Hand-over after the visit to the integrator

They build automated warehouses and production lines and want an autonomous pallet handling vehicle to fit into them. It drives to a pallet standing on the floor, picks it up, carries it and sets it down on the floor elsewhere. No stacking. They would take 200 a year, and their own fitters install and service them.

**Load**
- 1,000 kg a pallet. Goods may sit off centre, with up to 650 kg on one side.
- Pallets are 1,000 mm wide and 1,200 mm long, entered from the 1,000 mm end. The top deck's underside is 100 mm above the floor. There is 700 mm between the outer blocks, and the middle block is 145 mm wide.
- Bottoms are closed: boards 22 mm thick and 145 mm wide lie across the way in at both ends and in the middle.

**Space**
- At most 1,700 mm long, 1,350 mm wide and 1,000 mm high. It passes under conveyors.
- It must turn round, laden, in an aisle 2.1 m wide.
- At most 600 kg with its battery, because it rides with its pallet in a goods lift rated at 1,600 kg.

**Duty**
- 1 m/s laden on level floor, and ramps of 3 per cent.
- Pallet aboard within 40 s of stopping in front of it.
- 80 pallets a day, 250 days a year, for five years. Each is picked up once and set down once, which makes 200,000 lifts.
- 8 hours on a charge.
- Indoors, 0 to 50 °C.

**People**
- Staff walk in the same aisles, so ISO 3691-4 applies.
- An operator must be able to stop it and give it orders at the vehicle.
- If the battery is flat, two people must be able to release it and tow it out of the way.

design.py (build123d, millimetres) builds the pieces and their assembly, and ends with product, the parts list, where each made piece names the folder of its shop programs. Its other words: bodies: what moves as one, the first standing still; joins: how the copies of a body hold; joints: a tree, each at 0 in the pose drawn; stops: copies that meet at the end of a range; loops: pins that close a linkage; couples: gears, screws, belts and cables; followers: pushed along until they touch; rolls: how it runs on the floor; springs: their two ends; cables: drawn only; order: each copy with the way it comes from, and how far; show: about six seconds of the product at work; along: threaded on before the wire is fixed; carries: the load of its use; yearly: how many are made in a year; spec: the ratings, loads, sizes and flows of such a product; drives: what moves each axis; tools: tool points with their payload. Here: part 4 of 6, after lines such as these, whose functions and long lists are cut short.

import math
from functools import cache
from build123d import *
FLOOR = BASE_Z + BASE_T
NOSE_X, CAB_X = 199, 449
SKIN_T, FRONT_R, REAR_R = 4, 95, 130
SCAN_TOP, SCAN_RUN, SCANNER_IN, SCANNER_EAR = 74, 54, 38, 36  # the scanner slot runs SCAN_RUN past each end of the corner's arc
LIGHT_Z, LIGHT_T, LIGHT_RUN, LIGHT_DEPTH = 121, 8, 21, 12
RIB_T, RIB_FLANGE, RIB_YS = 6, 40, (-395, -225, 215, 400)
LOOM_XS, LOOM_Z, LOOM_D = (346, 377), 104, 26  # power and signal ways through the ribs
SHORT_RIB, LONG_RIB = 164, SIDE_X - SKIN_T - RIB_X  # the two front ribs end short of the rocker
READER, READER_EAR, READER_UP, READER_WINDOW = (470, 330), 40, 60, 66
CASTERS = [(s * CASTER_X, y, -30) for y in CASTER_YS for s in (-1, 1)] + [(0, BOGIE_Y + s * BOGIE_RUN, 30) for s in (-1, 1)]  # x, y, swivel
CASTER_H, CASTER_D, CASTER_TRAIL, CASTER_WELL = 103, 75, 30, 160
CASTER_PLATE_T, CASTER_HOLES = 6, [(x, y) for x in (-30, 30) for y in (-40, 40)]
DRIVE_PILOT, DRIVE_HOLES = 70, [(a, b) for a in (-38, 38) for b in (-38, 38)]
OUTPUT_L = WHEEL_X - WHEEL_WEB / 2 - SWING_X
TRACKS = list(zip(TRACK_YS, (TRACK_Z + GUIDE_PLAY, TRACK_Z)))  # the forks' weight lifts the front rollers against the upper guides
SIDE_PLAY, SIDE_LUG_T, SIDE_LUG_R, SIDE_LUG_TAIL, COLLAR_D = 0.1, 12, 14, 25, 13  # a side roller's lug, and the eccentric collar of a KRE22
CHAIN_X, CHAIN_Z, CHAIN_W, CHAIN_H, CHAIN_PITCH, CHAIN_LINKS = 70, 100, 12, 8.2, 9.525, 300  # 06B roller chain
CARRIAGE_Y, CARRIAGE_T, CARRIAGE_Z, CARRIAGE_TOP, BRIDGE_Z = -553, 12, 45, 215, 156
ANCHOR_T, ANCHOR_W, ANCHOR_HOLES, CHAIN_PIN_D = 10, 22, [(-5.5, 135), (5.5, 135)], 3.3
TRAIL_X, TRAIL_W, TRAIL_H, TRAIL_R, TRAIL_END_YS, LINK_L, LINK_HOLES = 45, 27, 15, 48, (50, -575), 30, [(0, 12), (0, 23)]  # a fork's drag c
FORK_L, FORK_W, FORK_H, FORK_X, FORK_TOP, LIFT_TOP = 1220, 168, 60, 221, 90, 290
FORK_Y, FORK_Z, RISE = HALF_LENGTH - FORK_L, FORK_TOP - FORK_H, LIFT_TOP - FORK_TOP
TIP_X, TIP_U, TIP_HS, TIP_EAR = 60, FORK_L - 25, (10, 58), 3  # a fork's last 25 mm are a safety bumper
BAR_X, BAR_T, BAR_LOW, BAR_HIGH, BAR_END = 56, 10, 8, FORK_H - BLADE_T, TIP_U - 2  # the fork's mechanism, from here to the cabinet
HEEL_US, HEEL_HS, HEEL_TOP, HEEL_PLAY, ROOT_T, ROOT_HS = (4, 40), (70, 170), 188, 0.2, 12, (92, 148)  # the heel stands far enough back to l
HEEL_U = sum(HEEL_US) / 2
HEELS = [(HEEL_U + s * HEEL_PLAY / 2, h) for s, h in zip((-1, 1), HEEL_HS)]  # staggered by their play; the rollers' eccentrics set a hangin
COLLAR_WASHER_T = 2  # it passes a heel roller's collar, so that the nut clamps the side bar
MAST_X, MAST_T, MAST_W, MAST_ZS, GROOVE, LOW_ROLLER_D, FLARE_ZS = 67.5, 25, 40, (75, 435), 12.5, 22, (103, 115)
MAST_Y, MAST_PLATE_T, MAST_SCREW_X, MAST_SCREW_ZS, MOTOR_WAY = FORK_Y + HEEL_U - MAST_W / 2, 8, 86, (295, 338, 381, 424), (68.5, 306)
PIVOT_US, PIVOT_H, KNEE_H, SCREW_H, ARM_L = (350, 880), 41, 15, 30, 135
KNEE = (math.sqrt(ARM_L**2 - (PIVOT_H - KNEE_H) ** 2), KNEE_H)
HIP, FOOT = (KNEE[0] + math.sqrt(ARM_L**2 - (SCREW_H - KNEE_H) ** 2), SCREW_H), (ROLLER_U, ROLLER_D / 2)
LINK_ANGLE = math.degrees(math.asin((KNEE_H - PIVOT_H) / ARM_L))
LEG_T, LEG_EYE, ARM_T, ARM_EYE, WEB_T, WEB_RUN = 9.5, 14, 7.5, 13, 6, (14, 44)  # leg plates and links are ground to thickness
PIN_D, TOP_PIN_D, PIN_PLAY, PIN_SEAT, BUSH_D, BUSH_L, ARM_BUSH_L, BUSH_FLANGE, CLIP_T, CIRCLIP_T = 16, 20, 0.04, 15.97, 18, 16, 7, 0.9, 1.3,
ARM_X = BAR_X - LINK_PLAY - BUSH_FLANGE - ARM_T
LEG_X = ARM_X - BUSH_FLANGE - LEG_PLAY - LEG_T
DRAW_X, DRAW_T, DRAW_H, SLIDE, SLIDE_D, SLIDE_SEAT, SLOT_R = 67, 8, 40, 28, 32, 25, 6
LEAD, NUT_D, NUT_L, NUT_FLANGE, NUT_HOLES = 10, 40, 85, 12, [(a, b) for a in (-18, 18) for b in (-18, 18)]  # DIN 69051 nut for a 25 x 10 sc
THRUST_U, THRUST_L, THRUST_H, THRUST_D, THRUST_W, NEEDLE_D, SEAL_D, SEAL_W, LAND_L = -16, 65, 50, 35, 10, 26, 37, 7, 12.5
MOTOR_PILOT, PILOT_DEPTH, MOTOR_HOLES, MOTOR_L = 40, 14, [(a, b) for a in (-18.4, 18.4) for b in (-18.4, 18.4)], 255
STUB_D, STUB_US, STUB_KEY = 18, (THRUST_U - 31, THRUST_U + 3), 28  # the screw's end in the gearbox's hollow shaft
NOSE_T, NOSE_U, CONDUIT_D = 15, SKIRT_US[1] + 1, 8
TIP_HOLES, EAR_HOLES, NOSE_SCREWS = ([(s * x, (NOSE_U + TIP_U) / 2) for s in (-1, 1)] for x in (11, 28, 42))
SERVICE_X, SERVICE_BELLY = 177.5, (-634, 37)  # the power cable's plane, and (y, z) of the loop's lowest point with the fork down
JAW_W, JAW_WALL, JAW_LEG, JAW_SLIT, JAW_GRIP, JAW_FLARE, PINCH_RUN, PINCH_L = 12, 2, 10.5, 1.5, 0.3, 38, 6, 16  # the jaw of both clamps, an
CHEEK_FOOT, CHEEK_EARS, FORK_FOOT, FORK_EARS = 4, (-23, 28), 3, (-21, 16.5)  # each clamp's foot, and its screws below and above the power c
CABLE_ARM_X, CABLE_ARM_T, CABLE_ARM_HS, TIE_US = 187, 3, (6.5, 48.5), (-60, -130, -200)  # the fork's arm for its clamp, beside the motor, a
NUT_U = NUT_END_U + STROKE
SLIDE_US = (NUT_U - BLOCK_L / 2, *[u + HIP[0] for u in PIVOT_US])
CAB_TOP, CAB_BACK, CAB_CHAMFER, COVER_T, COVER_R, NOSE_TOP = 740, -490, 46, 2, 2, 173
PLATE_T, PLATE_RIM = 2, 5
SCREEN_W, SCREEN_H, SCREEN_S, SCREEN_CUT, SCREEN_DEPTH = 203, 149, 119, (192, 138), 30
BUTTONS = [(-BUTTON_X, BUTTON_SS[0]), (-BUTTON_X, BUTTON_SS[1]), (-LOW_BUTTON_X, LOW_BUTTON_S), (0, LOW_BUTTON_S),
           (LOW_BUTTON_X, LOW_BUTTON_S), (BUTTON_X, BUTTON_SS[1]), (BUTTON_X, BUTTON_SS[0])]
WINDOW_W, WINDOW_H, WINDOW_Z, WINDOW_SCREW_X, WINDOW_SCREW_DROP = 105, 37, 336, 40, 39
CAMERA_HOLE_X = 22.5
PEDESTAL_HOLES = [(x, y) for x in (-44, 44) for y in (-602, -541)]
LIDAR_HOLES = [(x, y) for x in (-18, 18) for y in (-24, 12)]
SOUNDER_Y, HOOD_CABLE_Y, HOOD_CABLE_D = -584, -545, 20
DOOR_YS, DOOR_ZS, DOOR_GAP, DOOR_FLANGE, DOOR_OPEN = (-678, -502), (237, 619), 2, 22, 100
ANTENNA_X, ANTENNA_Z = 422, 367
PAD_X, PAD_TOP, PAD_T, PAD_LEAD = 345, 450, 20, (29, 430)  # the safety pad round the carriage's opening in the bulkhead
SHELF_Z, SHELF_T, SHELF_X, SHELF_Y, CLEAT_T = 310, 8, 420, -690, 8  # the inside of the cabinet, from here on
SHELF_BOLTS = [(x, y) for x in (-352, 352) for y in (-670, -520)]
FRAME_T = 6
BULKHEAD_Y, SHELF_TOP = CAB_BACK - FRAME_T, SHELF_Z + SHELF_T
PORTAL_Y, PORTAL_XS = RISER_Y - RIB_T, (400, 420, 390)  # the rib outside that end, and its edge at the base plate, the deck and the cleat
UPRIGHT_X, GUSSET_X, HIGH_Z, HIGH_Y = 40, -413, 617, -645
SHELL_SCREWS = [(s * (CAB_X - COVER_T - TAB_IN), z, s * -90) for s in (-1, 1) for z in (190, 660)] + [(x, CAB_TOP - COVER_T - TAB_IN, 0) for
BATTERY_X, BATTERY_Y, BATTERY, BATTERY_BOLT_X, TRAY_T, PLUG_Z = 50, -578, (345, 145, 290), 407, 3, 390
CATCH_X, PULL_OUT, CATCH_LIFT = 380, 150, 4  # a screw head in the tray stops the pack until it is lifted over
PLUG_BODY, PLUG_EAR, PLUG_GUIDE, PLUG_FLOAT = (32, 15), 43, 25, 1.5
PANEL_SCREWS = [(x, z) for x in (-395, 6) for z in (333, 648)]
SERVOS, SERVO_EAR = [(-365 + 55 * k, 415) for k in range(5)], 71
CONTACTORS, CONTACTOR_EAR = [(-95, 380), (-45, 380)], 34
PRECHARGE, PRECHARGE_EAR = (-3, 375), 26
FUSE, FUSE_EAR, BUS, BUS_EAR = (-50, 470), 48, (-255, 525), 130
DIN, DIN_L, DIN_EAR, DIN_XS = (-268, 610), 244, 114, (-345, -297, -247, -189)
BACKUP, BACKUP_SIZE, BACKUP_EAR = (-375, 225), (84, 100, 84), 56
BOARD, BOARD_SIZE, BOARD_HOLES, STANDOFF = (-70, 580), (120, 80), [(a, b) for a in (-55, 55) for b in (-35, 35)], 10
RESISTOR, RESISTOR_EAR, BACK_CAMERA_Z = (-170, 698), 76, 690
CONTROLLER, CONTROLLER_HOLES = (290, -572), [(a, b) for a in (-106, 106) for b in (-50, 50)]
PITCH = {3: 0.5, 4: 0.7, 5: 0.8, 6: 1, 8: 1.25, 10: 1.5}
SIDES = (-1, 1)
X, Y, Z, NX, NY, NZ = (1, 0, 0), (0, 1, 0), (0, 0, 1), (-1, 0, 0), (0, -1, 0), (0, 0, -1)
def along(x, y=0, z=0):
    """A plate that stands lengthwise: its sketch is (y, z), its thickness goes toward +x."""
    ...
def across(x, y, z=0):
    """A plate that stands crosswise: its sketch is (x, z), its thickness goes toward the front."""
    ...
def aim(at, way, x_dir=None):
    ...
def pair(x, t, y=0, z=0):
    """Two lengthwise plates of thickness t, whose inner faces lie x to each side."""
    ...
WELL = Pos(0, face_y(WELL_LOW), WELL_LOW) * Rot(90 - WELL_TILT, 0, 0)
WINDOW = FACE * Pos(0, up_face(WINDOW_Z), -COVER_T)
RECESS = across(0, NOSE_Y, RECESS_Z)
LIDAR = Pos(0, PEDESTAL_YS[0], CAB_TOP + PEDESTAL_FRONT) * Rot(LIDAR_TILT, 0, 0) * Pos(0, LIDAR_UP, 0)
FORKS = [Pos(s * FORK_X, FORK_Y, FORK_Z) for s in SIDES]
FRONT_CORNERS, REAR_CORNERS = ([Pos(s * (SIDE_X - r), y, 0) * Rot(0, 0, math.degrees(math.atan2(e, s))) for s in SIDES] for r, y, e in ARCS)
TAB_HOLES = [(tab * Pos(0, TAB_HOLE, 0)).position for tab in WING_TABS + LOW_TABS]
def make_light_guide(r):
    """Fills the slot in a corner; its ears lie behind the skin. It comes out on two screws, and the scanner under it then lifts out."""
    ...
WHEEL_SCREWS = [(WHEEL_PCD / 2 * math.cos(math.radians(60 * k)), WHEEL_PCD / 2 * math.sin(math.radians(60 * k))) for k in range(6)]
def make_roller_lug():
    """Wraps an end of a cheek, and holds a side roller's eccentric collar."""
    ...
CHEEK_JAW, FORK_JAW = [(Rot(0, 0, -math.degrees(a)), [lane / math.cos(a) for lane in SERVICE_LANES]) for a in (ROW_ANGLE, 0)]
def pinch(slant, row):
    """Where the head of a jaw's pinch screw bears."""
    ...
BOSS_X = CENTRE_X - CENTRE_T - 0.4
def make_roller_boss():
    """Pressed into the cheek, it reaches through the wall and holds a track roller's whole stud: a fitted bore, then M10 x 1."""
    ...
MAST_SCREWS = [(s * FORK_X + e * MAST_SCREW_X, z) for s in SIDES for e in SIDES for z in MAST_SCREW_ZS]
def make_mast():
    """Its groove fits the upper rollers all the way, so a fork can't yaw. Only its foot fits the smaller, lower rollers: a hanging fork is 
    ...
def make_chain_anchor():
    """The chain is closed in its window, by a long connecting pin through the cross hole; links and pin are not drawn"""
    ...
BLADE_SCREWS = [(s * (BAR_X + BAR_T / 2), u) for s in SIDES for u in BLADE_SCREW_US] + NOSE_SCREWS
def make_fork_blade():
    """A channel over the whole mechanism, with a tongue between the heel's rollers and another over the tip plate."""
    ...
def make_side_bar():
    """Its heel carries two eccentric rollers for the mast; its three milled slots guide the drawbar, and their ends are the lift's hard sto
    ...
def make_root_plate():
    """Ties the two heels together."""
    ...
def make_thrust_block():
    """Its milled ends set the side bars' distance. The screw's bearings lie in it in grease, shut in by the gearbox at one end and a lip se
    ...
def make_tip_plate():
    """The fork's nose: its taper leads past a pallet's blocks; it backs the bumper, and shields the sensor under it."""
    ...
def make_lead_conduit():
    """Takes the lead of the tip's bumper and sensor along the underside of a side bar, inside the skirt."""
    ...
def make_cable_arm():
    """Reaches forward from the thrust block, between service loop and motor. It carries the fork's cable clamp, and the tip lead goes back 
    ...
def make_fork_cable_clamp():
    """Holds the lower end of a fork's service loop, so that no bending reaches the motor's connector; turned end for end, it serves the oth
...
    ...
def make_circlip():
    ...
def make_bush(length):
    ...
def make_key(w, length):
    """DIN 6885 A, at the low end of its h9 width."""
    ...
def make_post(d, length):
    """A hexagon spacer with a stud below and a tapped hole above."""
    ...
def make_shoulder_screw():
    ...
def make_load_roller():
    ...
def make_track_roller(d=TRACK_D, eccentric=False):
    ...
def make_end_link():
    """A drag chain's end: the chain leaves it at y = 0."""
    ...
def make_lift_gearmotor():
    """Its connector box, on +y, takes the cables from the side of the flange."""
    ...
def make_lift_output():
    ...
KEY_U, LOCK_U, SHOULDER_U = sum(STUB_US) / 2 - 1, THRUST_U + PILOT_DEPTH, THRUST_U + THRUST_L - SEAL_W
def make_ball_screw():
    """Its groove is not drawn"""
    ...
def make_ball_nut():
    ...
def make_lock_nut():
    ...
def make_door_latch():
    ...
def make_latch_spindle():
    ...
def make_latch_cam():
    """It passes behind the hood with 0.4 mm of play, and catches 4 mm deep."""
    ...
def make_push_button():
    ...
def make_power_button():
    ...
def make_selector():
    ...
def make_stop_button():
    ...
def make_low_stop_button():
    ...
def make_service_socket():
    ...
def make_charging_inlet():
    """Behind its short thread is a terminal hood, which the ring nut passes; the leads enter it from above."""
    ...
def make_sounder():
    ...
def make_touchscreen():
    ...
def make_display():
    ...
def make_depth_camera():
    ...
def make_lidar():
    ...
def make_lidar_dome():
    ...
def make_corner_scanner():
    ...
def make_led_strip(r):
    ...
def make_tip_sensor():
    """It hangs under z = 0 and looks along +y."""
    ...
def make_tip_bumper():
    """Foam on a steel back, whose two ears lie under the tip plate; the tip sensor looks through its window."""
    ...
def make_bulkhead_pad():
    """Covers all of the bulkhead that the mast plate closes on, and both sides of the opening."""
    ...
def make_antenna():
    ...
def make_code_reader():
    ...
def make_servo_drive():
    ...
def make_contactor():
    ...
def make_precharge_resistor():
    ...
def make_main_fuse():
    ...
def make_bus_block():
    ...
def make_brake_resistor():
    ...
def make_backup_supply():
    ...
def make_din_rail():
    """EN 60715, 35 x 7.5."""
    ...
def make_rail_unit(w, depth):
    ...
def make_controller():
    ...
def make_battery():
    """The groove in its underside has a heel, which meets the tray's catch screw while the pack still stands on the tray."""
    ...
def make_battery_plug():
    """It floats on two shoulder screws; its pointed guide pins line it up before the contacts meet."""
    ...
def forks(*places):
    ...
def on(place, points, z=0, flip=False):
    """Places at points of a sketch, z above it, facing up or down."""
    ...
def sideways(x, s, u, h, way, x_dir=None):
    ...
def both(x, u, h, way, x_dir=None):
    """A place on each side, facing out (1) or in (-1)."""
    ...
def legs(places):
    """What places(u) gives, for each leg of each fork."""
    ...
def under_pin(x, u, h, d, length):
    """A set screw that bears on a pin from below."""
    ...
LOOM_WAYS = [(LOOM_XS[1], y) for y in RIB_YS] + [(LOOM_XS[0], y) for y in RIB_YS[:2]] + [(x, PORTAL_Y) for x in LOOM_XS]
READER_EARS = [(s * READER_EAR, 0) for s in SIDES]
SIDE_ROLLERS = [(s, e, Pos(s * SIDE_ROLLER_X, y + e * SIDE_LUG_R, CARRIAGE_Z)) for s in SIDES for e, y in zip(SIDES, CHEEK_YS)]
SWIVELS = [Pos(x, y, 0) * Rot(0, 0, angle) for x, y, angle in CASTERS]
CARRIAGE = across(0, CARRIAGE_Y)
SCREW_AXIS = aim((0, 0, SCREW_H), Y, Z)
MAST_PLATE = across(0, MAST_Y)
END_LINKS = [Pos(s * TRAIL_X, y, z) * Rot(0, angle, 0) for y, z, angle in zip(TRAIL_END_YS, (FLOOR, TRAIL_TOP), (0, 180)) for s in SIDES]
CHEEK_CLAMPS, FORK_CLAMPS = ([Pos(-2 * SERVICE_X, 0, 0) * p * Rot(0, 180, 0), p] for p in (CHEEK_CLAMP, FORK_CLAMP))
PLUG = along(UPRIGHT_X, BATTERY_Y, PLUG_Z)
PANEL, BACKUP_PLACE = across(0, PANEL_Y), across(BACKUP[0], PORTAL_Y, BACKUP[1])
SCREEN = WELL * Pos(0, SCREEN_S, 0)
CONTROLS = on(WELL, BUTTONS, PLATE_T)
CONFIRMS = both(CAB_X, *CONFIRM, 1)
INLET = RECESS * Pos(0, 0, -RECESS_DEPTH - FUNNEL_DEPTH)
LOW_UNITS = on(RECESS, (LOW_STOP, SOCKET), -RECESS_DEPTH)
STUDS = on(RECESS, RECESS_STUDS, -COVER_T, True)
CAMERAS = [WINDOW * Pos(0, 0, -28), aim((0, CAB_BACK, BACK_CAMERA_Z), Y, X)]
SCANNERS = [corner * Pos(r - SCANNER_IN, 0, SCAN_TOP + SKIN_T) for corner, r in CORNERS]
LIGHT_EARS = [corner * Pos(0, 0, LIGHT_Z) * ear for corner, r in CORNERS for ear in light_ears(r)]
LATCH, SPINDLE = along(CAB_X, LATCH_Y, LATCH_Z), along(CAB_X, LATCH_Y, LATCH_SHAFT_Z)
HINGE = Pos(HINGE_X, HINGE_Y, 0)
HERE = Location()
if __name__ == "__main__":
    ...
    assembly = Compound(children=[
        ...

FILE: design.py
        *[p * make_end_link() for p in END_LINKS],  # Drag chain end
        *[p * make_countersunk_screw(3, 6) for link in END_LINKS for p in on(link, LINK_HOLES, 2.5)],  # Drag chain screw with thread lock
        *[p * Pos(0, 0, SIDE_LUG_T * (s != e)) * Rot(180 * (e < 0), 180 * (s < 0), 0) * make_roller_lug() for s, e, p in SIDE_ROLLERS],  # Roller lug
        *[p * make_track_roller(eccentric=True) for _, _, p in SIDE_ROLLERS],  # Side roller
        *[p * Pos(0, 0, SIDE_LUG_T) * make_ring(20, 10.5, 2) for _, _, p in SIDE_ROLLERS],  # Side roller washer
        *[p * Pos(0, 0, SIDE_LUG_T + 2) * make_nut(10, 16, 8.4) for _, _, p in SIDE_ROLLERS],  # Side roller nut
        *[sideways(BOSS_X, s, y, z, 1) * make_roller_boss() for s in SIDES for y, z in TRACKS],  # Roller boss
        *[sideways(BOSS_X, s, y, z, 1) * make_track_roller() for s in SIDES for y, z in TRACKS],  # Track roller
        *[CARRIAGE * Pos(s * CHAIN_X, 0, CARRIAGE_T) * make_chain_anchor() for s in SIDES],  # Chain anchor
        *[p * make_cap_screw(5, 20) for s in SIDES for p in on(CARRIAGE * Pos(s * CHAIN_X, 0, 0), ANCHOR_HOLES, CARRIAGE_T + ANCHOR_T)],  # Anchor screw
        *[p * make_mast() for p in forks(*[sideways(MAST_X + MAST_T, s, HEEL_U, -FORK_Z, -1, (0, -s, 0)) for s in SIDES])],  # Mast
        *[p * make_countersunk_screw(6, 20) for p in on(MAST_PLATE, MAST_SCREWS, MAST_PLATE_T)],  # Mast screw
        *[p * make_side_bar() for p in forks(*pair(BAR_X, BAR_T))],  # Side bar
        *[p * make_root_plate() for p in forks(across(0, HEEL_US[0] + ROOT_T))],  # Root plate
        *[p * make_thrust_block() for p in forks(across(0, THRUST_U + THRUST_L, SCREW_H))],  # Thrust block
        *[p * make_tip_plate() for p in forks(Pos(0, 0, BAR_HIGH - NOSE_T))],  # Tip plate
        *[p * aim((-s * (BAR_X + BAR_T / 2), THRUST_U, BAR_LOW - CONDUIT_D / 2), Y) * make_lead_conduit() for p, s in zip(FORKS, SIDES)],  # Lead conduit
        *[p * make_cable_arm() for p in pair(CABLE_ARM_X, CABLE_ARM_T, FORK_Y, FORK_Z)],  # Cable arm
        *[p * make_fork_cable_clamp() for p in FORK_CLAMPS],  # Fork cable clamp
        *[p * aim((CABLE_ARM_X - FORK_FOOT - SERVICE_X, ear, 0), NX) * make_cap_screw(3, 6) for p in FORK_CLAMPS for ear in FORK_EARS],  # Fork clamp screw with thread lock
        *[p * pinch(*jaw) * make_tapping_screw(PINCH_L) for places, jaw in ((CHEEK_CLAMPS, CHEEK_JAW), (FORK_CLAMPS, FORK_JAW)) for p in places],  # Pinch screw
        *[p * make_track_roller(LOW_ROLLER_D, eccentric=True) for p in forks(*both(BAR_X + BAR_T, *HEELS[0], -1))],  # Lower heel roller
        *[p * make_track_roller(eccentric=True) for p in forks(*both(BAR_X + BAR_T, *HEELS[1], -1))],  # Heel roller
        *[p * make_ring(20, COLLAR_D, COLLAR_WASHER_T) for p in forks(*[q for u, h in HEELS for q in both(BAR_X, u, h, -1)])],  # Collar washer
        *[p * make_ring(20, 10.5, 2) for p in forks(*[q for u, h in HEELS for q in both(BAR_X - COLLAR_WASHER_T, u, h, -1)])],  # Heel washer
        *[p * make_nut(10, 16, 8.4) for p in forks(*[q for u, h in HEELS for q in both(BAR_X - COLLAR_WASHER_T - 2, u, h, -1, Y)])],  # Heel nut
        *[p * make_ring(THRUST_D, 20.06, THRUST_W) for p in forks(*[SCREW_AXIS * Pos(0, 0, u) for u in (LOCK_U, SHOULDER_U - THRUST_W)])],  # Thrust bearing
        *[p * make_needle_bearing() for p in forks(SCREW_AXIS * Pos(0, 0, (LOCK_U + SHOULDER_U) / 2 - 10))],  # Needle bearing
        *[p * make_ring(SEAL_D + 0.04, 25, SEAL_W - 1) for p in forks(SCREW_AXIS * Pos(0, 0, SHOULDER_U + 1))],  # Screw seal
        *[p * make_seal_land() for p in forks(SCREW_AXIS * Pos(0, 0, SHOULDER_U))],  # Seal land
        *[p * make_ball_screw() for p in forks(SCREW_AXIS)],  # Ball screw
        *[p * make_ball_nut() for p in forks(SCREW_AXIS * Pos(0, 0, NUT_U))],  # Ball nut
        *[p * make_cap_screw(6, 25) for p in forks(*on(SCREW_AXIS, NUT_HOLES, NUT_U + NUT_FLANGE))],  # Nut screw
        *[p * make_lock_nut() for p in forks(SCREW_AXIS * Pos(0, 0, LOCK_U - 10))],  # Lock nut
        *[p * make_key(6, STUB_KEY) for p in forks(SCREW_AXIS * Pos(STUB_D / 2 - 3.5, 0, KEY_U))],  # Screw key
        *[p * aim((0, THRUST_U, SCREW_H), NY, (0, 0, s)) * make_lift_gearmotor() for p, s in zip(FORKS, SIDES)],  # Lift gearmotor
        *[p * make_lift_output() for p in forks(SCREW_AXIS)],  # Lift output
        *[p * make_cap_screw(5, 75) for p in forks(*on(SCREW_AXIS, MOTOR_HOLES, THRUST_U + THRUST_L))],  # Lift motor screw
        *[p * make_nut_block() for p in forks(across(0, NUT_U, SCREW_H))],  # Nut block
        *[p * make_trunnion_pin() for p in forks(*both(0, SLIDE_US[0], SCREW_H, 1))],  # Trunnion pin
        *[p * make_set_screw(6, 16) for p in forks(*[under_pin(s * TRUNNION_SCREW_X, SLIDE_US[0], SCREW_H, TOP_PIN_D, 16) for s in SIDES])],  # Trunnion set screw
        *[p * make_drawbar() for p in forks(*pair(DRAW_X, DRAW_T, 0, SCREW_H))],  # Drawbar
        *[p * make_slide_block() for p in forks(*[q for u in SLIDE_US for q in both(BAR_X, u, SCREW_H, 1, Y)])],  # Slide block
        *[p * make_circlip() for p in forks(*[q for u in SLIDE_US for q in both(CIRCLIP_X + 0.05, u, SCREW_H, 1, Y)])],  # Circlip
        *[p * make_leg_plate() for p in legs(lambda u: pair(LEG_X, LEG_T, u))],  # Leg plate
        *[p * make_knee_hub() for p in legs(lambda u: [along(0, u + KNEE[0], KNEE_H)])],  # Knee hub
        *[p * make_hip_hub() for p in legs(lambda u: [along(0, u + HIP[0], SCREW_H)])],  # Hip hub
        *[p * make_knee_pin() for p in legs(lambda u: [along(0, u + KNEE[0], KNEE_H)])],  # Knee pin
        *[p * make_top_pin() for p in legs(lambda u: [along(0, u + HIP[0], SCREW_H)])],  # Top pin
        *[p * make_cross_pin() for p in legs(lambda u: [Pos(0, u + KNEE[0], KNEE_H)])],  # Knee cross pin
        *[p * make_set_screw(6, 6) for p in legs(lambda u: [under_pin(0, u + HIP[0], SCREW_H, TOP_PIN_D, 6)])],  # Hub set screw
        *[p * make_foot_pin() for p in legs(lambda u: [along(0, u + FOOT[0], FOOT[1])])],  # Foot pin
        *[p * make_load_roller() for p in legs(lambda u: [along(0, u + FOOT[0], FOOT[1])])],  # Load roller
        *[p * make_clip() for p in legs(lambda u: both(FOOT_CLIP_X + 0.1, u + FOOT[0], FOOT[1], 1, NZ))],  # Pin clip
        *[p * Rot(0, 0, LINK_ANGLE) * make_knee_link() for p in legs(lambda u: pair(ARM_X, ARM_T, u, PIVOT_H))],  # Knee link
        *[p * make_link_web() for p in legs(lambda u: [Pos(0, u, PIVOT_H) * Rot(LINK_ANGLE, 0, 0) * Pos(0, 0, ARM_EYE - WEB_T)])],  # Link web
        *[p * make_bush(ARM_BUSH_L) for p in legs(lambda u: both(ARM_X + ARM_T, u, PIVOT_H, -1) + both(ARM_X, u + KNEE[0], KNEE_H, 1))],  # Arm bush
        *[p * make_frame_pin() for p in legs(lambda u: [along(0, u, PIVOT_H)])],  # Frame pin
        *[p * make_fork_blade() for p in FORKS],  # Fork blade
        *[p * make_countersunk_screw(5, 16) for p in forks(*on(HERE, BLADE_SCREWS, FORK_H))],  # Blade screw
        *[p * make_tip_sensor() for p in forks(Pos(0, TIP_HOLES[0][1], BAR_HIGH - NOSE_T))],  # Tip sensor
        *[p * make_cap_screw(3, 20) for p in forks(*on(HERE, TIP_HOLES, BAR_HIGH - NOSE_T - 12, True))],  # Tip sensor screw
        *[p * make_tip_bumper() for p in FORKS],  # Tip bumper
        *[p * make_cap_screw(5, 12) for p in forks(*on(HERE, EAR_HOLES, BAR_HIGH - NOSE_T - TIP_EAR, True))],  # Tip bumper screw
        *[p * make_corner_scanner() for p in SCANNERS],  # Corner scanner
        *[c * Pos(0, 0, LIGHT_Z) * make_light_guide(FRONT_R) for c in FRONT_CORNERS],  # Front light guide
        *[c * Pos(0, 0, LIGHT_Z) * make_light_guide(REAR_R) for c in REAR_CORNERS],  # Rear light guide
        *[c * Pos(0, 0, LIGHT_Z) * make_led_strip(FRONT_R) for c in FRONT_CORNERS],  # Front LED strip
        *[c * Pos(0, 0, LIGHT_Z) * make_led_strip(REAR_R) for c in REAR_CORNERS],  # Rear LED strip
        *[p * Pos(0, 0, LIGHT_T) * make_ring(9, 4.3, 0.8) for p in LIGHT_EARS],  # Light washer
        *[p * Pos(0, 0, LIGHT_T + 0.8) * make_cap_screw(4, 16) for p in LIGHT_EARS],  # Light screw
        *[p * make_post(4, READER_UP) for p in on(Pos(*READER, FLOOR), READER_EARS)],  # Reader post
        Pos(*READER, FLOOR + READER_UP) * make_code_reader(),  # Code reader-1
        *[p * make_cap_screw(4, 8) for p in [q for c in SCANNERS for q in on(c, [(0, s * SCANNER_EAR) for s in SIDES], 4)] + on(Pos(*READER, FLOOR), READER_EARS, READER_UP + 3)],  # Sensor screw with thread lock
        Pos(0, 0, SHELF_Z) * make_battery_shelf(),  # Battery shelf-1
        across(0, CAB_BACK) * make_bulkhead(),  # Bulkhead-1
        across(0, CAB_BACK + PAD_T) * make_bulkhead_pad(),  # Bulkhead pad-1
        along(UPRIGHT_X) * make_upright(),  # Upright-1
        along(GUSSET_X) * make_gusset(),  # Gusset-1
        Pos(0, 0, HIGH_Z) * make_controller_shelf(),  # Controller shelf-1
        Pos(0, BATTERY_Y, SHELF_TOP) * make_battery_tray(),  # Battery tray-1
        *[p * make_cap_screw(8, 16) for p in on(HERE, SHELF_BOLTS, SHELF_Z - CLEAT_T, True)],  # Shelf screw
        Pos(BATTERY_X, BATTERY_Y, SHELF_TOP + TRAY_T) * make_battery(),  # Battery-1
        Pos(BATTERY_BOLT_X, BATTERY_Y, SHELF_TOP + TRAY_T + 5) * make_cap_screw(8, 16),  # Battery screw-1
        Pos(CATCH_X, BATTERY_Y, SHELF_TOP + TRAY_T) * make_button_screw(6, 10),  # Catch screw-1
        PLUG * make_battery_plug(),  # Battery plug-1
        *[p * make_shoulder_screw() for p in on(PLUG, [(s * PLUG_EAR, 0) for s in SIDES], flip=True)],  # Plug screw
        across(0, BULKHEAD_Y) * make_electrical_panel(),  # Electrical panel-1
        *[p * make_cap_screw(6, 12) for p in on(PANEL, PANEL_SCREWS)],  # Panel screw
        *[p * make_servo_drive() for p in on(PANEL, SERVOS)],  # Servo drive
        *[p * make_contactor() for p in on(PANEL, CONTACTORS)],  # Contactor
        PANEL * Pos(*PRECHARGE) * make_precharge_resistor(),  # Precharge resistor-1
        PANEL * Pos(*FUSE) * make_main_fuse(),  # Main fuse-1
        PANEL * Pos(*BUS) * make_bus_block(),  # Bus block-1
        PANEL * Pos(*DIN) * make_din_rail(),  # DIN rail-1
        PANEL * Pos(DIN_XS[0], DIN[1]) * make_rail_unit(60, 100),  # Converter-1
        PANEL * Pos(DIN_XS[1], DIN[1]) * make_rail_unit(27, 75),  # Control breaker-1
        PANEL * Pos(DIN_XS[2], DIN[1]) * make_rail_unit(67.5, 100),  # Safety relay-1
        PANEL * Pos(DIN_XS[3], DIN[1]) * make_rail_unit(40, 90),  # Network switch-1
        across(RESISTOR[0], BULKHEAD_Y, RESISTOR[1]) * make_brake_resistor(),  # Brake resistor-1
        BACKUP_PLACE * make_backup_supply(),  # Backup supply-1
        *[p * make_cap_screw(4, 8) for p in on(PANEL, GEAR_SCREWS[:-2], 3) + on(across(RESISTOR[0], BULKHEAD_Y, RESISTOR[1]), [(s * RESISTOR_EAR, 0) for s in SIDES], 3)
          + on(BACKUP_PLACE, [(0, s * BACKUP_EAR) for s in SIDES], 3)],  # Equipment screw with thread lock
        *[p * make_cap_screw(4, 6) for p in on(PANEL, GEAR_SCREWS[-2:], 1)],  # DIN rail screw with thread lock
        *[p * make_post(3, STANDOFF) for p in on(PANEL, BOARD_POSTS)],  # Board post
        PANEL * Pos(*BOARD, STANDOFF) * make_distribution_board(),  # Distribution board-1
        *[p * make_cap_screw(3, 6) for p in on(PANEL, BOARD_POSTS, STANDOFF + 1.6)],  # Board screw
        Pos(*CONTROLLER, HIGH_Z + FRAME_T) * make_controller(),  # Controller-1
        *[p * make_cap_screw(5, 10) for p in on(Pos(*CONTROLLER, HIGH_Z + FRAME_T), CONTROLLER_HOLES, 5)],  # Controller screw
        *[aim((s * ANTENNA_X, CAB_BACK, ANTENNA_Z), Y) * make_antenna() for s in SIDES],  # Antenna
        *[p * make_depth_camera() for p in CAMERAS],  # Depth camera
        *[p * make_cap_screw(3, 8) for p in on(CAMERAS[0], [(s * CAMERA_HOLE_X, 0) for s in SIDES], -3, True)],  # Front camera screw
        *[p * make_cap_screw(3, 10) for p in on(CAMERAS[1], [(s * CAMERA_HOLE_X, 0) for s in SIDES], -FRAME_T, True)],  # Back camera screw
        HERE * make_front_cover(),  # Front cover-1
        HERE * make_nose_panel(),  # Nose panel-1
        HERE * make_hood(),  # Hood-1
        aim((0, HOOD_CABLE_Y, CAB_TOP - COVER_T), NZ) * make_cable_bush(HOOD_CABLE_D, COVER_T),  # Hood cable bush-1
        *[across(x, BULKHEAD_Y, z) * Rot(0, 0, angle) * make_shell_tab() for x, z, angle in SHELL_SCREWS],  # Shell tab
        *[p * make_button_screw(5, 12) for p in on(across(0, CAB_BACK), SHELL_SCREWS, flip=True)],  # Shell screw
        *[p * make_clinch_nut() for p in on(HERE, PEDESTAL_HOLES, CAB_TOP + COVER_T)],  # Clinch nut
        *[p * make_shoulder_screw() for p in on(HERE, map(tuple, TAB_HOLES), FLOOR)],  # Shoulder screw
        *[p * make_weld_stud() for p in STUDS],  # Weld stud
        *[p * Pos(0, 0, 3) * make_stud_nut() for p in STUDS],  # Stud nut
        HERE * make_panel_well(),  # Panel well-1
        WELL * make_control_plate(),  # Control plate-1
        SCREEN * Pos(0, 0, PLATE_T) * make_touchscreen(),  # Touchscreen-1
        SCREEN * Pos(0, 0, PLATE_T) * make_display(),  # Touchscreen glass-1
        SCREEN * make_screen_clamp(),  # Screen clamp-1
        *[p * make_cap_screw(4, 8) for p in on(SCREEN, SCREEN_SCREWS, CLAMP_BACK, True)],  # Screen screw with thread lock
        *[p * make_push_button() for p in CONTROLS[:3] + CONFIRMS],  # Push button
        CONTROLS[3] * make_stop_button(),  # Emergency stop button-1
        CONTROLS[4] * make_selector(),  # Brake release switch-1
        CONTROLS[5] * make_selector(),  # Selector switch-1
        CONTROLS[6] * make_power_button(),  # Power button-1
        RECESS * make_recess_insert(),  # Recess insert-1
        LOW_UNITS[0] * make_low_stop_button(),  # Low emergency stop button-1
        LOW_UNITS[0] * make_ring(42, 22, 4),  # Stop collar-1
        LOW_UNITS[1] * make_service_socket(),  # Service socket-1
        INLET * make_charging_inlet(),  # Charging inlet-1
        Pos(0, SOUNDER_Y, CAB_TOP) * make_sounder(),  # Sounder-1

        *[p * make_ring(28, 22, 4) for p in on(WELL, BUTTONS, -COVER_T, True) + [q * Pos(0, 0, -7) for q in LOW_UNITS + [INLET]] + on(HERE, [(0, SOUNDER_Y)], CAB_TOP - COVER_T, True)
          + [q * Pos(0, 0, -COVER_T - 4) for q in CONFIRMS]],  # Ring nut
        WINDOW * make_camera_hood(),  # Camera hood-1
        *[p * make_tapping_screw() for p in on(WINDOW, [(s * WINDOW_SCREW_X, -WINDOW_SCREW_DROP) for s in SIDES], COVER_T)],  # Camera hood screw
        HERE * make_pedestal_base(),  # Pedestal base-1
        HERE * make_pedestal_saddle(),  # Pedestal saddle-1
        *[p * make_button_screw(5, 10) for p in on(HERE, PEDESTAL_HOLES, CAB_TOP - COVER_T, True)],  # Pedestal screw with thread lock
        LIDAR * make_lidar(),  # Lidar-1
        LIDAR * make_lidar_dome(),  # Lidar dome window-1
        *[p * make_cap_screw(3, 8) for p in on(LIDAR, LIDAR_HOLES, -COVER_T, True)],  # Lidar screw with thread lock
        *[HINGE * Pos(0, 0, z) * make_door_lug() for z in (DOOR_ZS[0] - FRAME_T, DOOR_ZS[1])],  # Door lug
        along(CAB_X - COVER_T - FRAME_T) * make_door_stop(),  # Door stop-1
        HERE * make_battery_door(),  # Battery door-1
        *[HINGE * Pos(0, 0, z) * make_dowel(6, 12) for z in (DOOR_ZS[0] - FRAME_T, DOOR_ZS[1] + FRAME_T - 12)],  # Door pin
        *[HINGE * Pos(0, 0, z) * make_ring(12, 6.4, 1.6) for z in (DOOR_ZS[0] + DOOR_GAP - 1.6, DOOR_ZS[1] - DOOR_GAP)],  # Door washer
        LATCH * make_door_latch(),  # Door latch-1
        SPINDLE * make_latch_spindle(),  # Latch spindle-1
        SPINDLE * make_latch_cam(),  # Latch cam-1
        SPINDLE * Pos(0, 0, -22) * Rot(180, 0, 0) * make_button_screw(5, 10),  # Cam screw with thread lock-1
    ])


# ================================================================ pieces
S235, S355, DC01, ALLOY = "mild steel S235", "structural steel S355", "steel DC01", "alloy steel 42CrMo4"
DARK, SILVER, ZINC, BLACK = "#2d2f32 paint", "#b3bbc1 paint", "zinc steel", "#1a1a1c plastic"
MADE = [
    (S235, DARK, "Base plate, Slot wall, Shelf cleat, Leg rib, Short rib, Deck tab, Light tab, Centre wall, End wall, Spine, Spine cap, Nip guard, Sprocket guard, Caster seat, Motor pad, Slot ledge, Chain trough"),
    (S235, DARK, "Front corner wall, Rear corner wall, Front scanner shelf, Rear scanner shelf, Left deck, Right deck, Centre deck"),
    (S235, SILVER, "Left skin, Right skin, Battery shelf, Bulkhead, Upright, Gusset, Controller shelf, Battery tray, Shell tab, Door lug, Door stop"),
    (DC01, SILVER, "Front cover, Nose panel, Panel well, Hood, Battery door, Pedestal base, Pedestal saddle"),
    (DC01, ZINC, "Screen clamp"),
    (S355, ZINC, "Left suspension arm, Right suspension arm, Arm hub, Caster perch, Bogie plate, Pivot shoe, Pivot lug, Stop block, Chain anchor"),
    (S355, ZINC, "Leg plate, Knee hub, Hip hub, Knee link, Link web, Drawbar, Nut block"),
    (S355, DARK, "Guide post, Bogie lug, Carriage plate, Carriage cheek, Roller lug, Mast plate, Chain bracket, Fork blade, Side bar, Root plate, Thrust block, Tip plate"),
    (S235, DARK, "Lead conduit"),
    ("steel C45", "blackened steel", "Wheel hub, Cross shaft, Idler axle, Roller boss"),
    ("wear steel 450 HB", "steel", "Guide bar, Wear strip"),
    ("wear steel 450 HB", "blackened steel", "Mast"),
    (ALLOY, "steel", "Frame pin, Knee pin, Top pin, Trunnion pin, Foot pin"),
    ("phosphor bronze", "bronze", "Slide block"),
    ("rubber NBR", "black rubber", "End buffer"),
    ("acrylic", "#2fe3f2 plastic", "Front light guide, Rear light guide"),
    ("PA12", BLACK, "Recess insert, Camera hood, Cable duct"),
    ("aluminium 5052-H32", "#131416 paint", "Control plate"),
    ("aluminium 5052-H32", "aluminium", "Electrical panel"),
    ("FR4", "green plastic", "Distribution board"),
    (S235, DARK, "Portal rib, Rib tie"),
    (S355, DARK, "Cable arm"),
    ("PA12", BLACK, "Carriage cable clamp, Fork cable clamp"),
]
# every machine screw and each roller's stud is set with medium thread lock, but for the light screws, as it crazes acrylic; screws with a short grip carry it in their name
STANDARD = {
    "ISO10642 M3x6": "Drag chain screw with thread lock", "ISO10642 M4x12": "Strip screw", "ISO10642 M5x16": "Blade screw", "ISO10642 M6x12": "Deck screw", "ISO10642 M6x20": "Guide screw, Mast screw", "ISO10642 M8x30": "Traction screw",
    "ISO4762 M3x6": "Board screw, Fork clamp screw with thread lock", "ISO4762 M3x8": "Front camera screw, Lidar screw with thread lock", "ISO4762 M3x10": "Back camera screw", "ISO4762 M3x20": "Tip sensor screw",
    "ISO4762 M4x6": "DIN rail screw with thread lock", "ISO4762 M4x8": "Sensor screw with thread lock, Equipment screw with thread lock, Screen screw with thread lock",
    "ISO4762 M4x12": "Duct screw, Carriage clamp screw", "ISO4762 M4x16": "Light screw", "ISO4762 M5x10": "Controller screw", "ISO4762 M5x12": "Tip bumper screw", "ISO4762 M5x20": "Anchor screw", "ISO4762 M5x75": "Lift motor screw",
    "ISO4762 M6x12": "Panel screw", "ISO4762 M6x20": "Wheel screw, Reach motor screw", "ISO4762 M6x25": "Nut screw",
    "ISO4762 M8x14": "Caster screw with thread lock", "ISO4762 M8x16": "Shelf screw, Battery screw", "ISO4762 M8x20": "Shoe screw", "ISO4017 M8x65": "Tension screw with thread lock",
    "ISO7380 M5x10": "Cam screw with thread lock, Pedestal screw with thread lock", "ISO7380 M5x12": "Shell screw", "ISO7380 M6x10": "Catch screw", "TAPPING 2.9x9.5": "Camera hood screw", "TAPPING 2.9x16": "Pinch screw",
    "ISO4026 M6x6": "Hub set screw", "ISO4026 M6x8": "Sprocket set screw", "ISO4026 M6x16": "Trunnion set screw", "ISO2338 6x12": "Door pin", "DIN6799 12": "Pin clip, Idler clip",
    "ISO10511 M4": "Stud nut", "ISO4035 M8x1": "Switch nut", "ISO4032 M8": "Tension nut", "ISO4032 M10x1": "Heel nut, Side roller nut",
    "ISO7089 M4": "Light washer", "ISO7089 M6": "Door washer", "ISO7089 M10": "Heel washer, Side roller washer", "CLINCH M5": "Clinch nut",
}


def thread(d, points, z0, z1, male=False, pitch=None):
    return [{"male": male, "d": d, "pitch": pitch or PITCH[d], "from": [x, y, z0], "to": [x, y, z1]} for x, y in points]


def bought(name, material, finish, grams=None, threads=None, **more):
    return {"bought": name, "material": material, "finish": finish, **({"grams": grams} if grams else {}), **({"threads": threads} if threads else {}), **more}


AXIS = [(0, 0)]
TRACTION = "servo gearmotor 48 V 750 W, 43 N m at 165 rpm out of a planetary gearbox 20:1 with sealed wheel bearings, 24 V 12 W brake of 90 N m at the output with a second input for its release, absolute encoder with safety channel"
REACHER = "servo gearmotor 48 V 400 W, 22 N m at 150 rpm out of a hollow-shaft angle gearbox 20:1, brake 30 N m at the output, absolute encoder with safety channel"
LIFTER = "servo gearmotor 48 V 600 W, 44 N m (64 peak) at 120 rpm out of a hollow-shaft planetary gearbox 25:1, brake 60 N m at the output, absolute encoder"
CASTER = "twin-wheel swivel caster 75 mm, polyurethane, 400 kg, sealed bearings"
BALL_SCREW = "ball screw 25 x 10 with flange nut SFU2510-4 and wipers, Ca 29 kN, C0 71 kN, end machined to drawing"
BUSH = "flanged plain bush 16 x 18 x {}, bronze with PTFE lining"
SCREEN_UNIT, LIDAR_UNIT, LATCH_UNIT, LOW_STOP_UNIT = "touchscreen 7 inch 24 V 6 W", "3D lidar 360 degrees 24 V 7 W", "swing-handle cam latch 110 x 30, snap-in", "emergency stop button 22 mm with yellow collar, 2 NC"
UNIT_THREAD = thread(22, AXIS, 0, -16, True, 1)
STEEL, ALU, PLASTIC, GREY = "steel", "aluminium", "plastic", "#8e9296 plastic"
UNITS = {
    "Traction gearmotor": bought(TRACTION, ALU, "#26282b paint", 5200, thread(8, DRIVE_HOLES, 0, 12)),
    "Traction output": bought(TRACTION, STEEL, "steel", 450, thread(6, WHEEL_SCREWS, OUTPUT_L, OUTPUT_L - 12)),
    "Tyre": bought("press-on polyurethane tyre 130 x 40 x 100 on a steel band, 400 kg", "polyurethane", "#18181a plastic", 520),
    "Caster plate": bought(CASTER, STEEL, ZINC, 680),
    "Caster fork": bought(CASTER, STEEL, ZINC, 650),
    "Caster wheel": bought(CASTER, "polyurethane", "#18181a plastic", 850),
    "Suspension bush": bought(BUSH.format(BUSH_L + 1), "bronze", "bronze"), "Arm bush": bought(BUSH.format(ARM_BUSH_L + 1), "bronze", "bronze"),
    **{f"{end} bumper": bought("pressure-sensitive ribbon safety edge 12 x 4, self-adhesive, four-wire lead", "rubber", "black rubber") for end in ("Side", "Front")},
    "Tail bumper": bought("pressure-sensitive safety bumper 236 x 55 x 10, self-adhesive, four-wire lead", "rubber", "black rubber", 110),
    "Tip bumper": bought("pressure-sensitive fork-tip safety bumper 25 deep, foam on a steel back, 18 mm overtravel, four-wire, with a socket for a sensor", "polyurethane", "#18181a plastic", 190),
    "Bulkhead pad": bought("pressure-sensitive safety pad 20 thick, cut to shape, 12 mm overtravel, self-adhesive, four-wire lead", "foam", "black rubber", 700),
    "Rocker buffer": bought("rubber buffer 25 x 10 on a steel foot with an M6 x 10 stud", "rubber", "black rubber", None, thread(6, AXIS, 0, -10, True)),
    "Knee cross pin": bought("slotted spring pin ISO 8752 5 x 26", "spring steel", "blackened steel"),
    "Suspension pin": bought("hardened dowel pin ISO 8735 16 x 110 with M8 extractor thread", STEEL, "steel", None, thread(8, AXIS, 0, 18)),
    **{name: bought("flat-head shoulder screw M5 x 8, shoulder 8 x 2.6, pre-coated with thread lock", STEEL, ZINC, None, thread(5, AXIS, 0, -8, True)) for name in ("Shoulder screw", "Plug screw")},
    "Circlip": bought("circlip DIN 471 20 x 1.2", "spring steel", "blackened steel", flexible=True),
    "Reach gearmotor": bought(REACHER, ALU, "#26282b paint", 3900),
    "Reach output": bought(REACHER, STEEL, "steel", 350),
    "Shaft key": bought("parallel key DIN 6885 A 6 x 6 x 18", STEEL, "steel"), "Screw key": bought("parallel key DIN 6885 A 6 x 6 x 28", STEEL, "steel"),
    "Drive sprocket": bought("sprocket 06B, 15 hardened teeth, bore 18 with keyway", STEEL, "blackened steel", None, [{"male": False, "d": 6, "pitch": 1, "from": [-17, 0, -16], "to": [-9, 0, -16]}]),
    "Idler sprocket": bought("idler sprocket 06B, 15 teeth, with sealed ball bearing 6002, bore 15", STEEL, "blackened steel"),
    "Chain": bought(f"roller chain 06B-1, {CHAIN_LINKS} links, with a long connecting pin", STEEL, "blackened steel", 1170),
    "Drag chain end": bought("end link of a drag chain 27 x 15, radius 48, with tie comb", "PA6", BLACK),
    "Track roller": bought("stud track roller KR26, sealed needle bearing", STEEL, "steel", None, thread(10, AXIS, 11, 23, True, 1)),
    "Lower heel roller": bought("stud track roller KRE22 with eccentric collar, sealed needle bearing", STEEL, "steel", None, thread(10, AXIS, 11, 23, True, 1)),
    **{name: bought("stud track roller KRE26 with eccentric collar, sealed needle bearing", STEEL, "steel", None, thread(10, AXIS, 11, 23, True, 1)) for name in ("Side roller", "Heel roller")},
    "Collar washer": bought("washer ISO 7092, small series, 13 x 20 x 2", STEEL, "zinc steel"),
    "Load roller": bought("polyurethane load roller 50 x 70 on a steel core, 510 kg, two sealed ball bearings 6202/16", "polyurethane", "#b5651d plastic", 520),
    "Thrust bearing": bought("cylindrical roller thrust bearing 81104, 20 x 35 x 10", STEEL, "steel"),
    "Needle bearing": bought("needle bearing HK2020, 20 x 26 x 20", STEEL, "steel"),
    "Screw seal": bought("radial shaft seal 25 x 37 x 6, NBR, with dust lip", "rubber NBR", "black rubber"),
    "Seal land": bought("inner ring LR 20 x 25 x 12.5, hardened and plunge-ground for a shaft seal", STEEL, "steel"),
    "Ball screw": bought(BALL_SCREW, STEEL, "steel", None, thread(20, AXIS, STUB_US[1], LOCK_U + 2, True, 1)),
    "Ball nut": bought(BALL_SCREW, STEEL, "steel"),
    "Lock nut": bought("precision lock nut M20 x 1 with locking insert", STEEL, "blackened steel", None, thread(20, AXIS, 0, 10, False, 1)),
    **{f"{name} cable bush": bought(f"snap-in cable bush {hole} for a wall of {wall}", "PA6", BLACK)
       for name, hole, wall in (("Rib", LOOM_D, RIB_T), ("Hood", HOOD_CABLE_D, COVER_T))},
    "Lift gearmotor": bought(LIFTER, ALU, "#26282b paint", 3600, thread(5, MOTOR_HOLES, 0, 12)),
    "Lift output": bought(LIFTER, STEEL, "steel"),
    "Door latch": bought(LATCH_UNIT, "zinc", "#8e9296 paint"), "Latch spindle": bought(LATCH_UNIT, STEEL, ZINC, None, thread(5, AXIS, -21.8, -9.8)),
    "Latch cam": bought("offset latch cam 40 x 17, square hole 7", STEEL, ZINC),
    "Weld stud": bought("weld stud ISO 13918 PT M4 x 10", STEEL, "steel", None, thread(4, AXIS, 1, 10, True)),
    "Reach switch": bought("inductive proximity switch M8, 24 V, 4 mm", "stainless steel", "steel", None, thread(8, AXIS, 0, 30, True, 1)),
    "Tip sensor": bought("photoelectric distance sensor 24 V 1 W", PLASTIC, BLACK),
    "Corner scanner": bought("safety laser scanner 270 degrees 24 V 4 W, PL d, two OSSD outputs, switched fields, Ethernet", PLASTIC, BLACK, 320),
    **{f"{end} LED strip": bought("flexible LED strip 24 V 2 W, cyan, self-adhesive", PLASTIC, "#2fe3f2 plastic") for end in ("Front", "Rear")},
    "Code reader": bought("floor code reader 24 V 4 W", ALU, "#26282b paint", 200),
    "Battery": bought("LiFePO4 battery 51.2 V 40 Ah in a steel case, with BMS, thermistors, CAN, on-off input, and a separate charge port fused 50 A", STEEL, "#27405e paint", 25000),
    "Battery plug": bought("floating blind-mate battery connector 120 A with guide pins, 50 A charge pins and signal pins", PLASTIC, "#c0281e plastic", 160),
    "Servo drive": bought("servo drive 48 V 25 A, 60 A peak, CANopen, STO, brake output and chopper", ALU, "#34373b paint", 650),
    "Contactor": bought("DC contactor 150 A, coil 24 V 2 W with suppressor", PLASTIC, BLACK, 240),
    "Precharge resistor": bought("aluminium-clad resistor 22 ohm 25 W", ALU, "aluminium", 30),
    "Main fuse": bought("fuse 100 A 80 V in a covered holder", PLASTIC, "#c0281e plastic", 120),
    "Bus block": bought("two-pole covered distribution terminal block 160 A with five 40 A fuses", PLASTIC, GREY, 450),
    "DIN rail": bought("DIN rail 35 x 7.5", STEEL, ZINC),
    "Converter": bought("DC-DC converter 48 V to 24 V 240 W", ALU, "aluminium", 600),
    "Control breaker": bought("circuit breaker 10 A DC", PLASTIC, "#e6e6e2 plastic", 160),
    "Safety relay": bought("configurable safety relay 24 V 6 W, PL e, 36 safe inputs, safe speed and position monitor for three axes, manual reset, one delayed output", PLASTIC, "#e8c21a plastic", 450),
    "Backup supply": bought("DC UPS 24 V 60 W with its own 0.8 Ah lead-acid battery, charger and fuse", PLASTIC, GREY, 1000),
    "Network switch": bought("Ethernet switch 24 V 4 W, 10 ports with 24 V power on the cable", ALU, "#2d4f8a paint", 350),
    "Brake resistor": bought("brake resistor 5 ohm 200 W with thermal cut-out", ALU, "aluminium", 480),
    "Board post": bought("hexagon spacer M3 x 10, male and female", "brass", "brass", None, thread(3, AXIS, 0, -5, True) + thread(3, AXIS, STANDOFF, STANDOFF - 7)),
    "Reader post": bought("hexagon spacer M4 x 60, male and female", STEEL, ZINC, None, thread(4, AXIS, 0, -7, True) + thread(4, AXIS, READER_UP, READER_UP - 7)),
    "Controller": bought("mobile robot controller 24 V 25 W with IMU, CAN, Ethernet and Wi-Fi", ALU, "#3a3d41 paint", 1600),
    "Antenna": bought("Wi-Fi puck antenna, M12 stud", PLASTIC, BLACK, None, thread(12, AXIS, 0, -10, True, 1)),
    "Depth camera": bought("depth camera, USB 5 V 3 W", ALU, "#2a2b2d paint", 75, thread(3, [(s * CAMERA_HOLE_X, 0) for s in SIDES], 0, 7)),
    "Touchscreen": bought(SCREEN_UNIT, PLASTIC, GREY, 700, thread(4, SCREEN_SCREWS, -SCREEN_DEPTH - PLATE_T, 9 - SCREEN_DEPTH - PLATE_T)),
    "Touchscreen glass": bought(SCREEN_UNIT, "glass", "#18191b plastic"),
    "Push button": bought("push button 22 mm, 24 V", PLASTIC, "#38393b plastic", None, UNIT_THREAD),
    "Power button": bought("lit push button 22 mm, 24 V", PLASTIC, "#f2f2f2 plastic", None, UNIT_THREAD),
    "Selector switch": bought("selector switch 22 mm, two positions, 24 V", PLASTIC, "#e9e9e9 plastic", None, UNIT_THREAD),
    "Brake release switch": bought("key switch 22 mm, spring return, 2 NO and 2 NC, 24 V 3 A", PLASTIC, "#e9e9e9 plastic", None, UNIT_THREAD),
    "Emergency stop button": bought("emergency stop button 22 mm, 40 mm head, 2 NC", PLASTIC, "#f2555c plastic", None, UNIT_THREAD),
    "Low emergency stop button": bought(LOW_STOP_UNIT, PLASTIC, "#f2454c plastic", None, UNIT_THREAD),
    "Stop collar": bought(LOW_STOP_UNIT, PLASTIC, "#f2b632 plastic"),
    "Service socket": bought("RJ45 panel socket with cap, 22 mm", "zinc", "#c2c4c6 paint", 60, UNIT_THREAD),
    "Charging inlet": bought("charging connector 58 V 50 A with pilot pins and side-entry terminal hood, 22 mm", PLASTIC, BLACK, None, thread(22, AXIS, 0, -9, True, 1)),
    "Sounder": bought("panel sounder 24 V 1 W, 22 mm", PLASTIC, BLACK, None, UNIT_THREAD),
    "Ring nut": bought("ring nut M22 x 1", "brass", "steel", None, thread(22, AXIS, 0, 4, False, 1)),
    "Lidar": bought(LIDAR_UNIT, ALU, "#b9bcc0 paint", 330, thread(3, LIDAR_HOLES, 0, 7)),
    "Lidar dome window": bought(LIDAR_UNIT, PLASTIC, "#14254a plastic", 60),
}
pieces = {name: {"folder": name.lower().replace(" ", "_"), "material": material, "finish": finish} for material, finish, names in MADE for name in names.split(", ")}
pieces |= {name: {"bought": size} for size, names in STANDARD.items() for name in names.split(", ")} | UNITS


# ================================================================ bodies, joins and joints
def some(name, *numbers):
    return [f"{name}-{k}" for k in numbers]


def first(name, count):
    return some(name, *range(1, count + 1))


def share(name, part, count):
    """The count copies of a piece that belong to one of several like assemblies (0 is the first)."""
    return some(name, *range(part * count + 1, (part + 1) * count + 1))


def ones(names, part=0):
    return [f"{name}-{part + 1}" for name in names.split(", ")]


def corners(name):
    return first(f"Front {name}", 2) + first(f"Rear {name}", 2)


def rib_bushes(ys, parts=(0, 1)):
    """The cable bushes in the ribs at ys, of both outer legs or of one."""
    return [bush for part in parts for bush, (_, y) in zip(share("Rib cable bush", part, len(LOOM_WAYS)), LOOM_WAYS) if y in ys]


def join(how, copies, *others):
    joins.extend([a, b, how] for a in copies for b in others)


def joint(name, kind, parent, at, axis, moves=None, **more):
    joints.append({"name": name, "type": kind, "on": parent, "moves": moves or name, "at": list(at), "axis": list(axis), **more})


def put(copies, way=None, travel=None):
    return {"put": copies, **({"from": list(way), "travel": travel} if way else {})}


def out(s):
    return (s, 0, 0)


def normal(place, way=1):
    return list(Plane(place).z_dir * way)


bodies, joins, joints, stops, loops, couples, followers, springs, drives, order = {"chassis": ["Base plate-1"]}, [], [], [], [], [], [], [], [], []
HANDS = list(zip((0, 1), SIDES, ("left", "right")))

# the chassis is one MAG weldment; each weldment is coated before anything is fitted to it
join("weld", first("Caster seat", 2) + first("Bogie lug", 2) + first("Chain trough", 4) + first("Centre wall", 2) + first("Guide post", 12) + first("Slot wall", 2) + first("Short rib", 4) + first("Leg rib", 4)
     + first("Portal rib", 2) + corners("corner wall") + ones("Motor pad, Spine, End wall, Left skin, Right skin"), "Base plate-1")
join("weld", ones("Spine cap, End wall"), "Spine-1")
join("weld", first("Centre wall", 2), "End wall-1")
join("glue", first("Side bumper", 2) + ["Front bumper-1"], "Base plate-1")
join("glue", ["Tail bumper-1"], "End wall-1")
for k, s, hand in HANDS:
    skin, wall = f"{hand.title()} skin-1", f"Slot wall-{k + 1}"
    join("weld", share("Guide post", k, 6), f"Centre wall-{k + 1}", f"Slot ledge-{k + 1}")
    join("weld", ones("Slot ledge", k), f"Centre wall-{k + 1}")
    join("weld", ones("Nip guard", k), ("Guide post-1", "Guide post-12")[k], "End wall-1")
    join("weld", ones("Sprocket guard", k), ("Guide post-6", "Guide post-7")[k])
    ribs, tabs, portal = share("Short rib", k, 2) + share("Leg rib", k, 2), share("Deck tab", k, 3), f"Portal rib-{k + 1}"
    for rib, y in zip([*ribs, portal], (*RIB_YS, PORTAL_Y)):
        join("snap", rib_bushes([y], [k]), rib)
    join("weld", ribs + some("Shelf cleat", k + 1) + tabs[2:] + [skin, portal], wall)
    join("weld", ones("Shelf cleat, Rib tie", k), portal)
    join("weld", ones("Rib tie", k), wall, ribs[0])
    join("weld", ribs[2:] + corners("scanner shelf")[k::2] + tabs[:2] + share("Light tab", k, 2) + share("Light tab", k + 2, 2), skin)
for k in range(4):
    join("weld", [corners("scanner shelf")[k]], corners("corner wall")[k])
    join("glue", [corners("LED strip")[k]], corners("light guide")[k])
    join("glue", ones("End buffer", k), f"Stop block-{k + 1}")
order += [put(["Base plate-1"]), put(first("Caster seat", 2) + first("Bogie lug", 2) + first("Chain trough", 4) + ["Motor pad-1"], Z, 120), put(["Spine-1"], Z, 130), put(first("Centre wall", 2), Z, 130),
          put(first("Guide post", 12), Z, 130), put(first("Slot ledge", 2), Z, 30), put(["End wall-1"], Y, 30), put(first("Nip guard", 2) + first("Sprocket guard", 2), Z, 90), put(["Spine cap-1"], Z, 30), put(first("Slot wall", 2) + corners("corner wall"), Z, 130),
          put(first("Short rib", 4) + first("Leg rib", 4) + first("Portal rib", 2), Z, 130), put(first("Rib tie", 2) + first("Shelf cleat", 2), Z, 130), put(["Left skin-1", "Right skin-1"], Z, 130), put(corners("scanner shelf"), Z, 90), put(first("Deck tab", 6) + first("Light tab", 8), Z, 40),
          put(first("Side bumper", 2), NZ, 20), put(["Front bumper-1"], NZ, 20), put(["Tail bumper-1"], Y, 20), put(rib_bushes(RIB_YS[1:]), NY, 12), put(rib_bushes([PORTAL_Y]), NY, 270),
          *[{"put": rib_bushes(RIB_YS[:1], [k]), "path": [[0, -20, 0], [s * SHORT_RIB, 0, 0], [0, 0, 130]]} for k, s, _ in HANDS],
          put(first("Rocker buffer", 4), Z, 130), put(first("Shoulder screw", 5), Z, 20)]


def caster_base(k):
    return ones("Caster plate", k) + share("Caster screw with thread lock", k, 4)


def fit_caster(k):
    steps = [put(ones("Caster plate, Caster fork, Caster wheel", k), NZ, 120)]
    for screw, hole in zip(caster_base(k)[1:], CASTER_HOLES):
        seen = (Rot(0, 0, -CASTERS[k][2]) * Pos(*hole)).position
        dodge = [[0, 0, -14.5], normal(SWIVELS[k] * along(0), math.copysign(38, -CASTERS[k][0]) - seen.X)] * (seen.Y > CASTER_TRAIL)
        steps += [{"put": [screw], "path": [*dodge, [0, 0, -120]]}]
    return steps
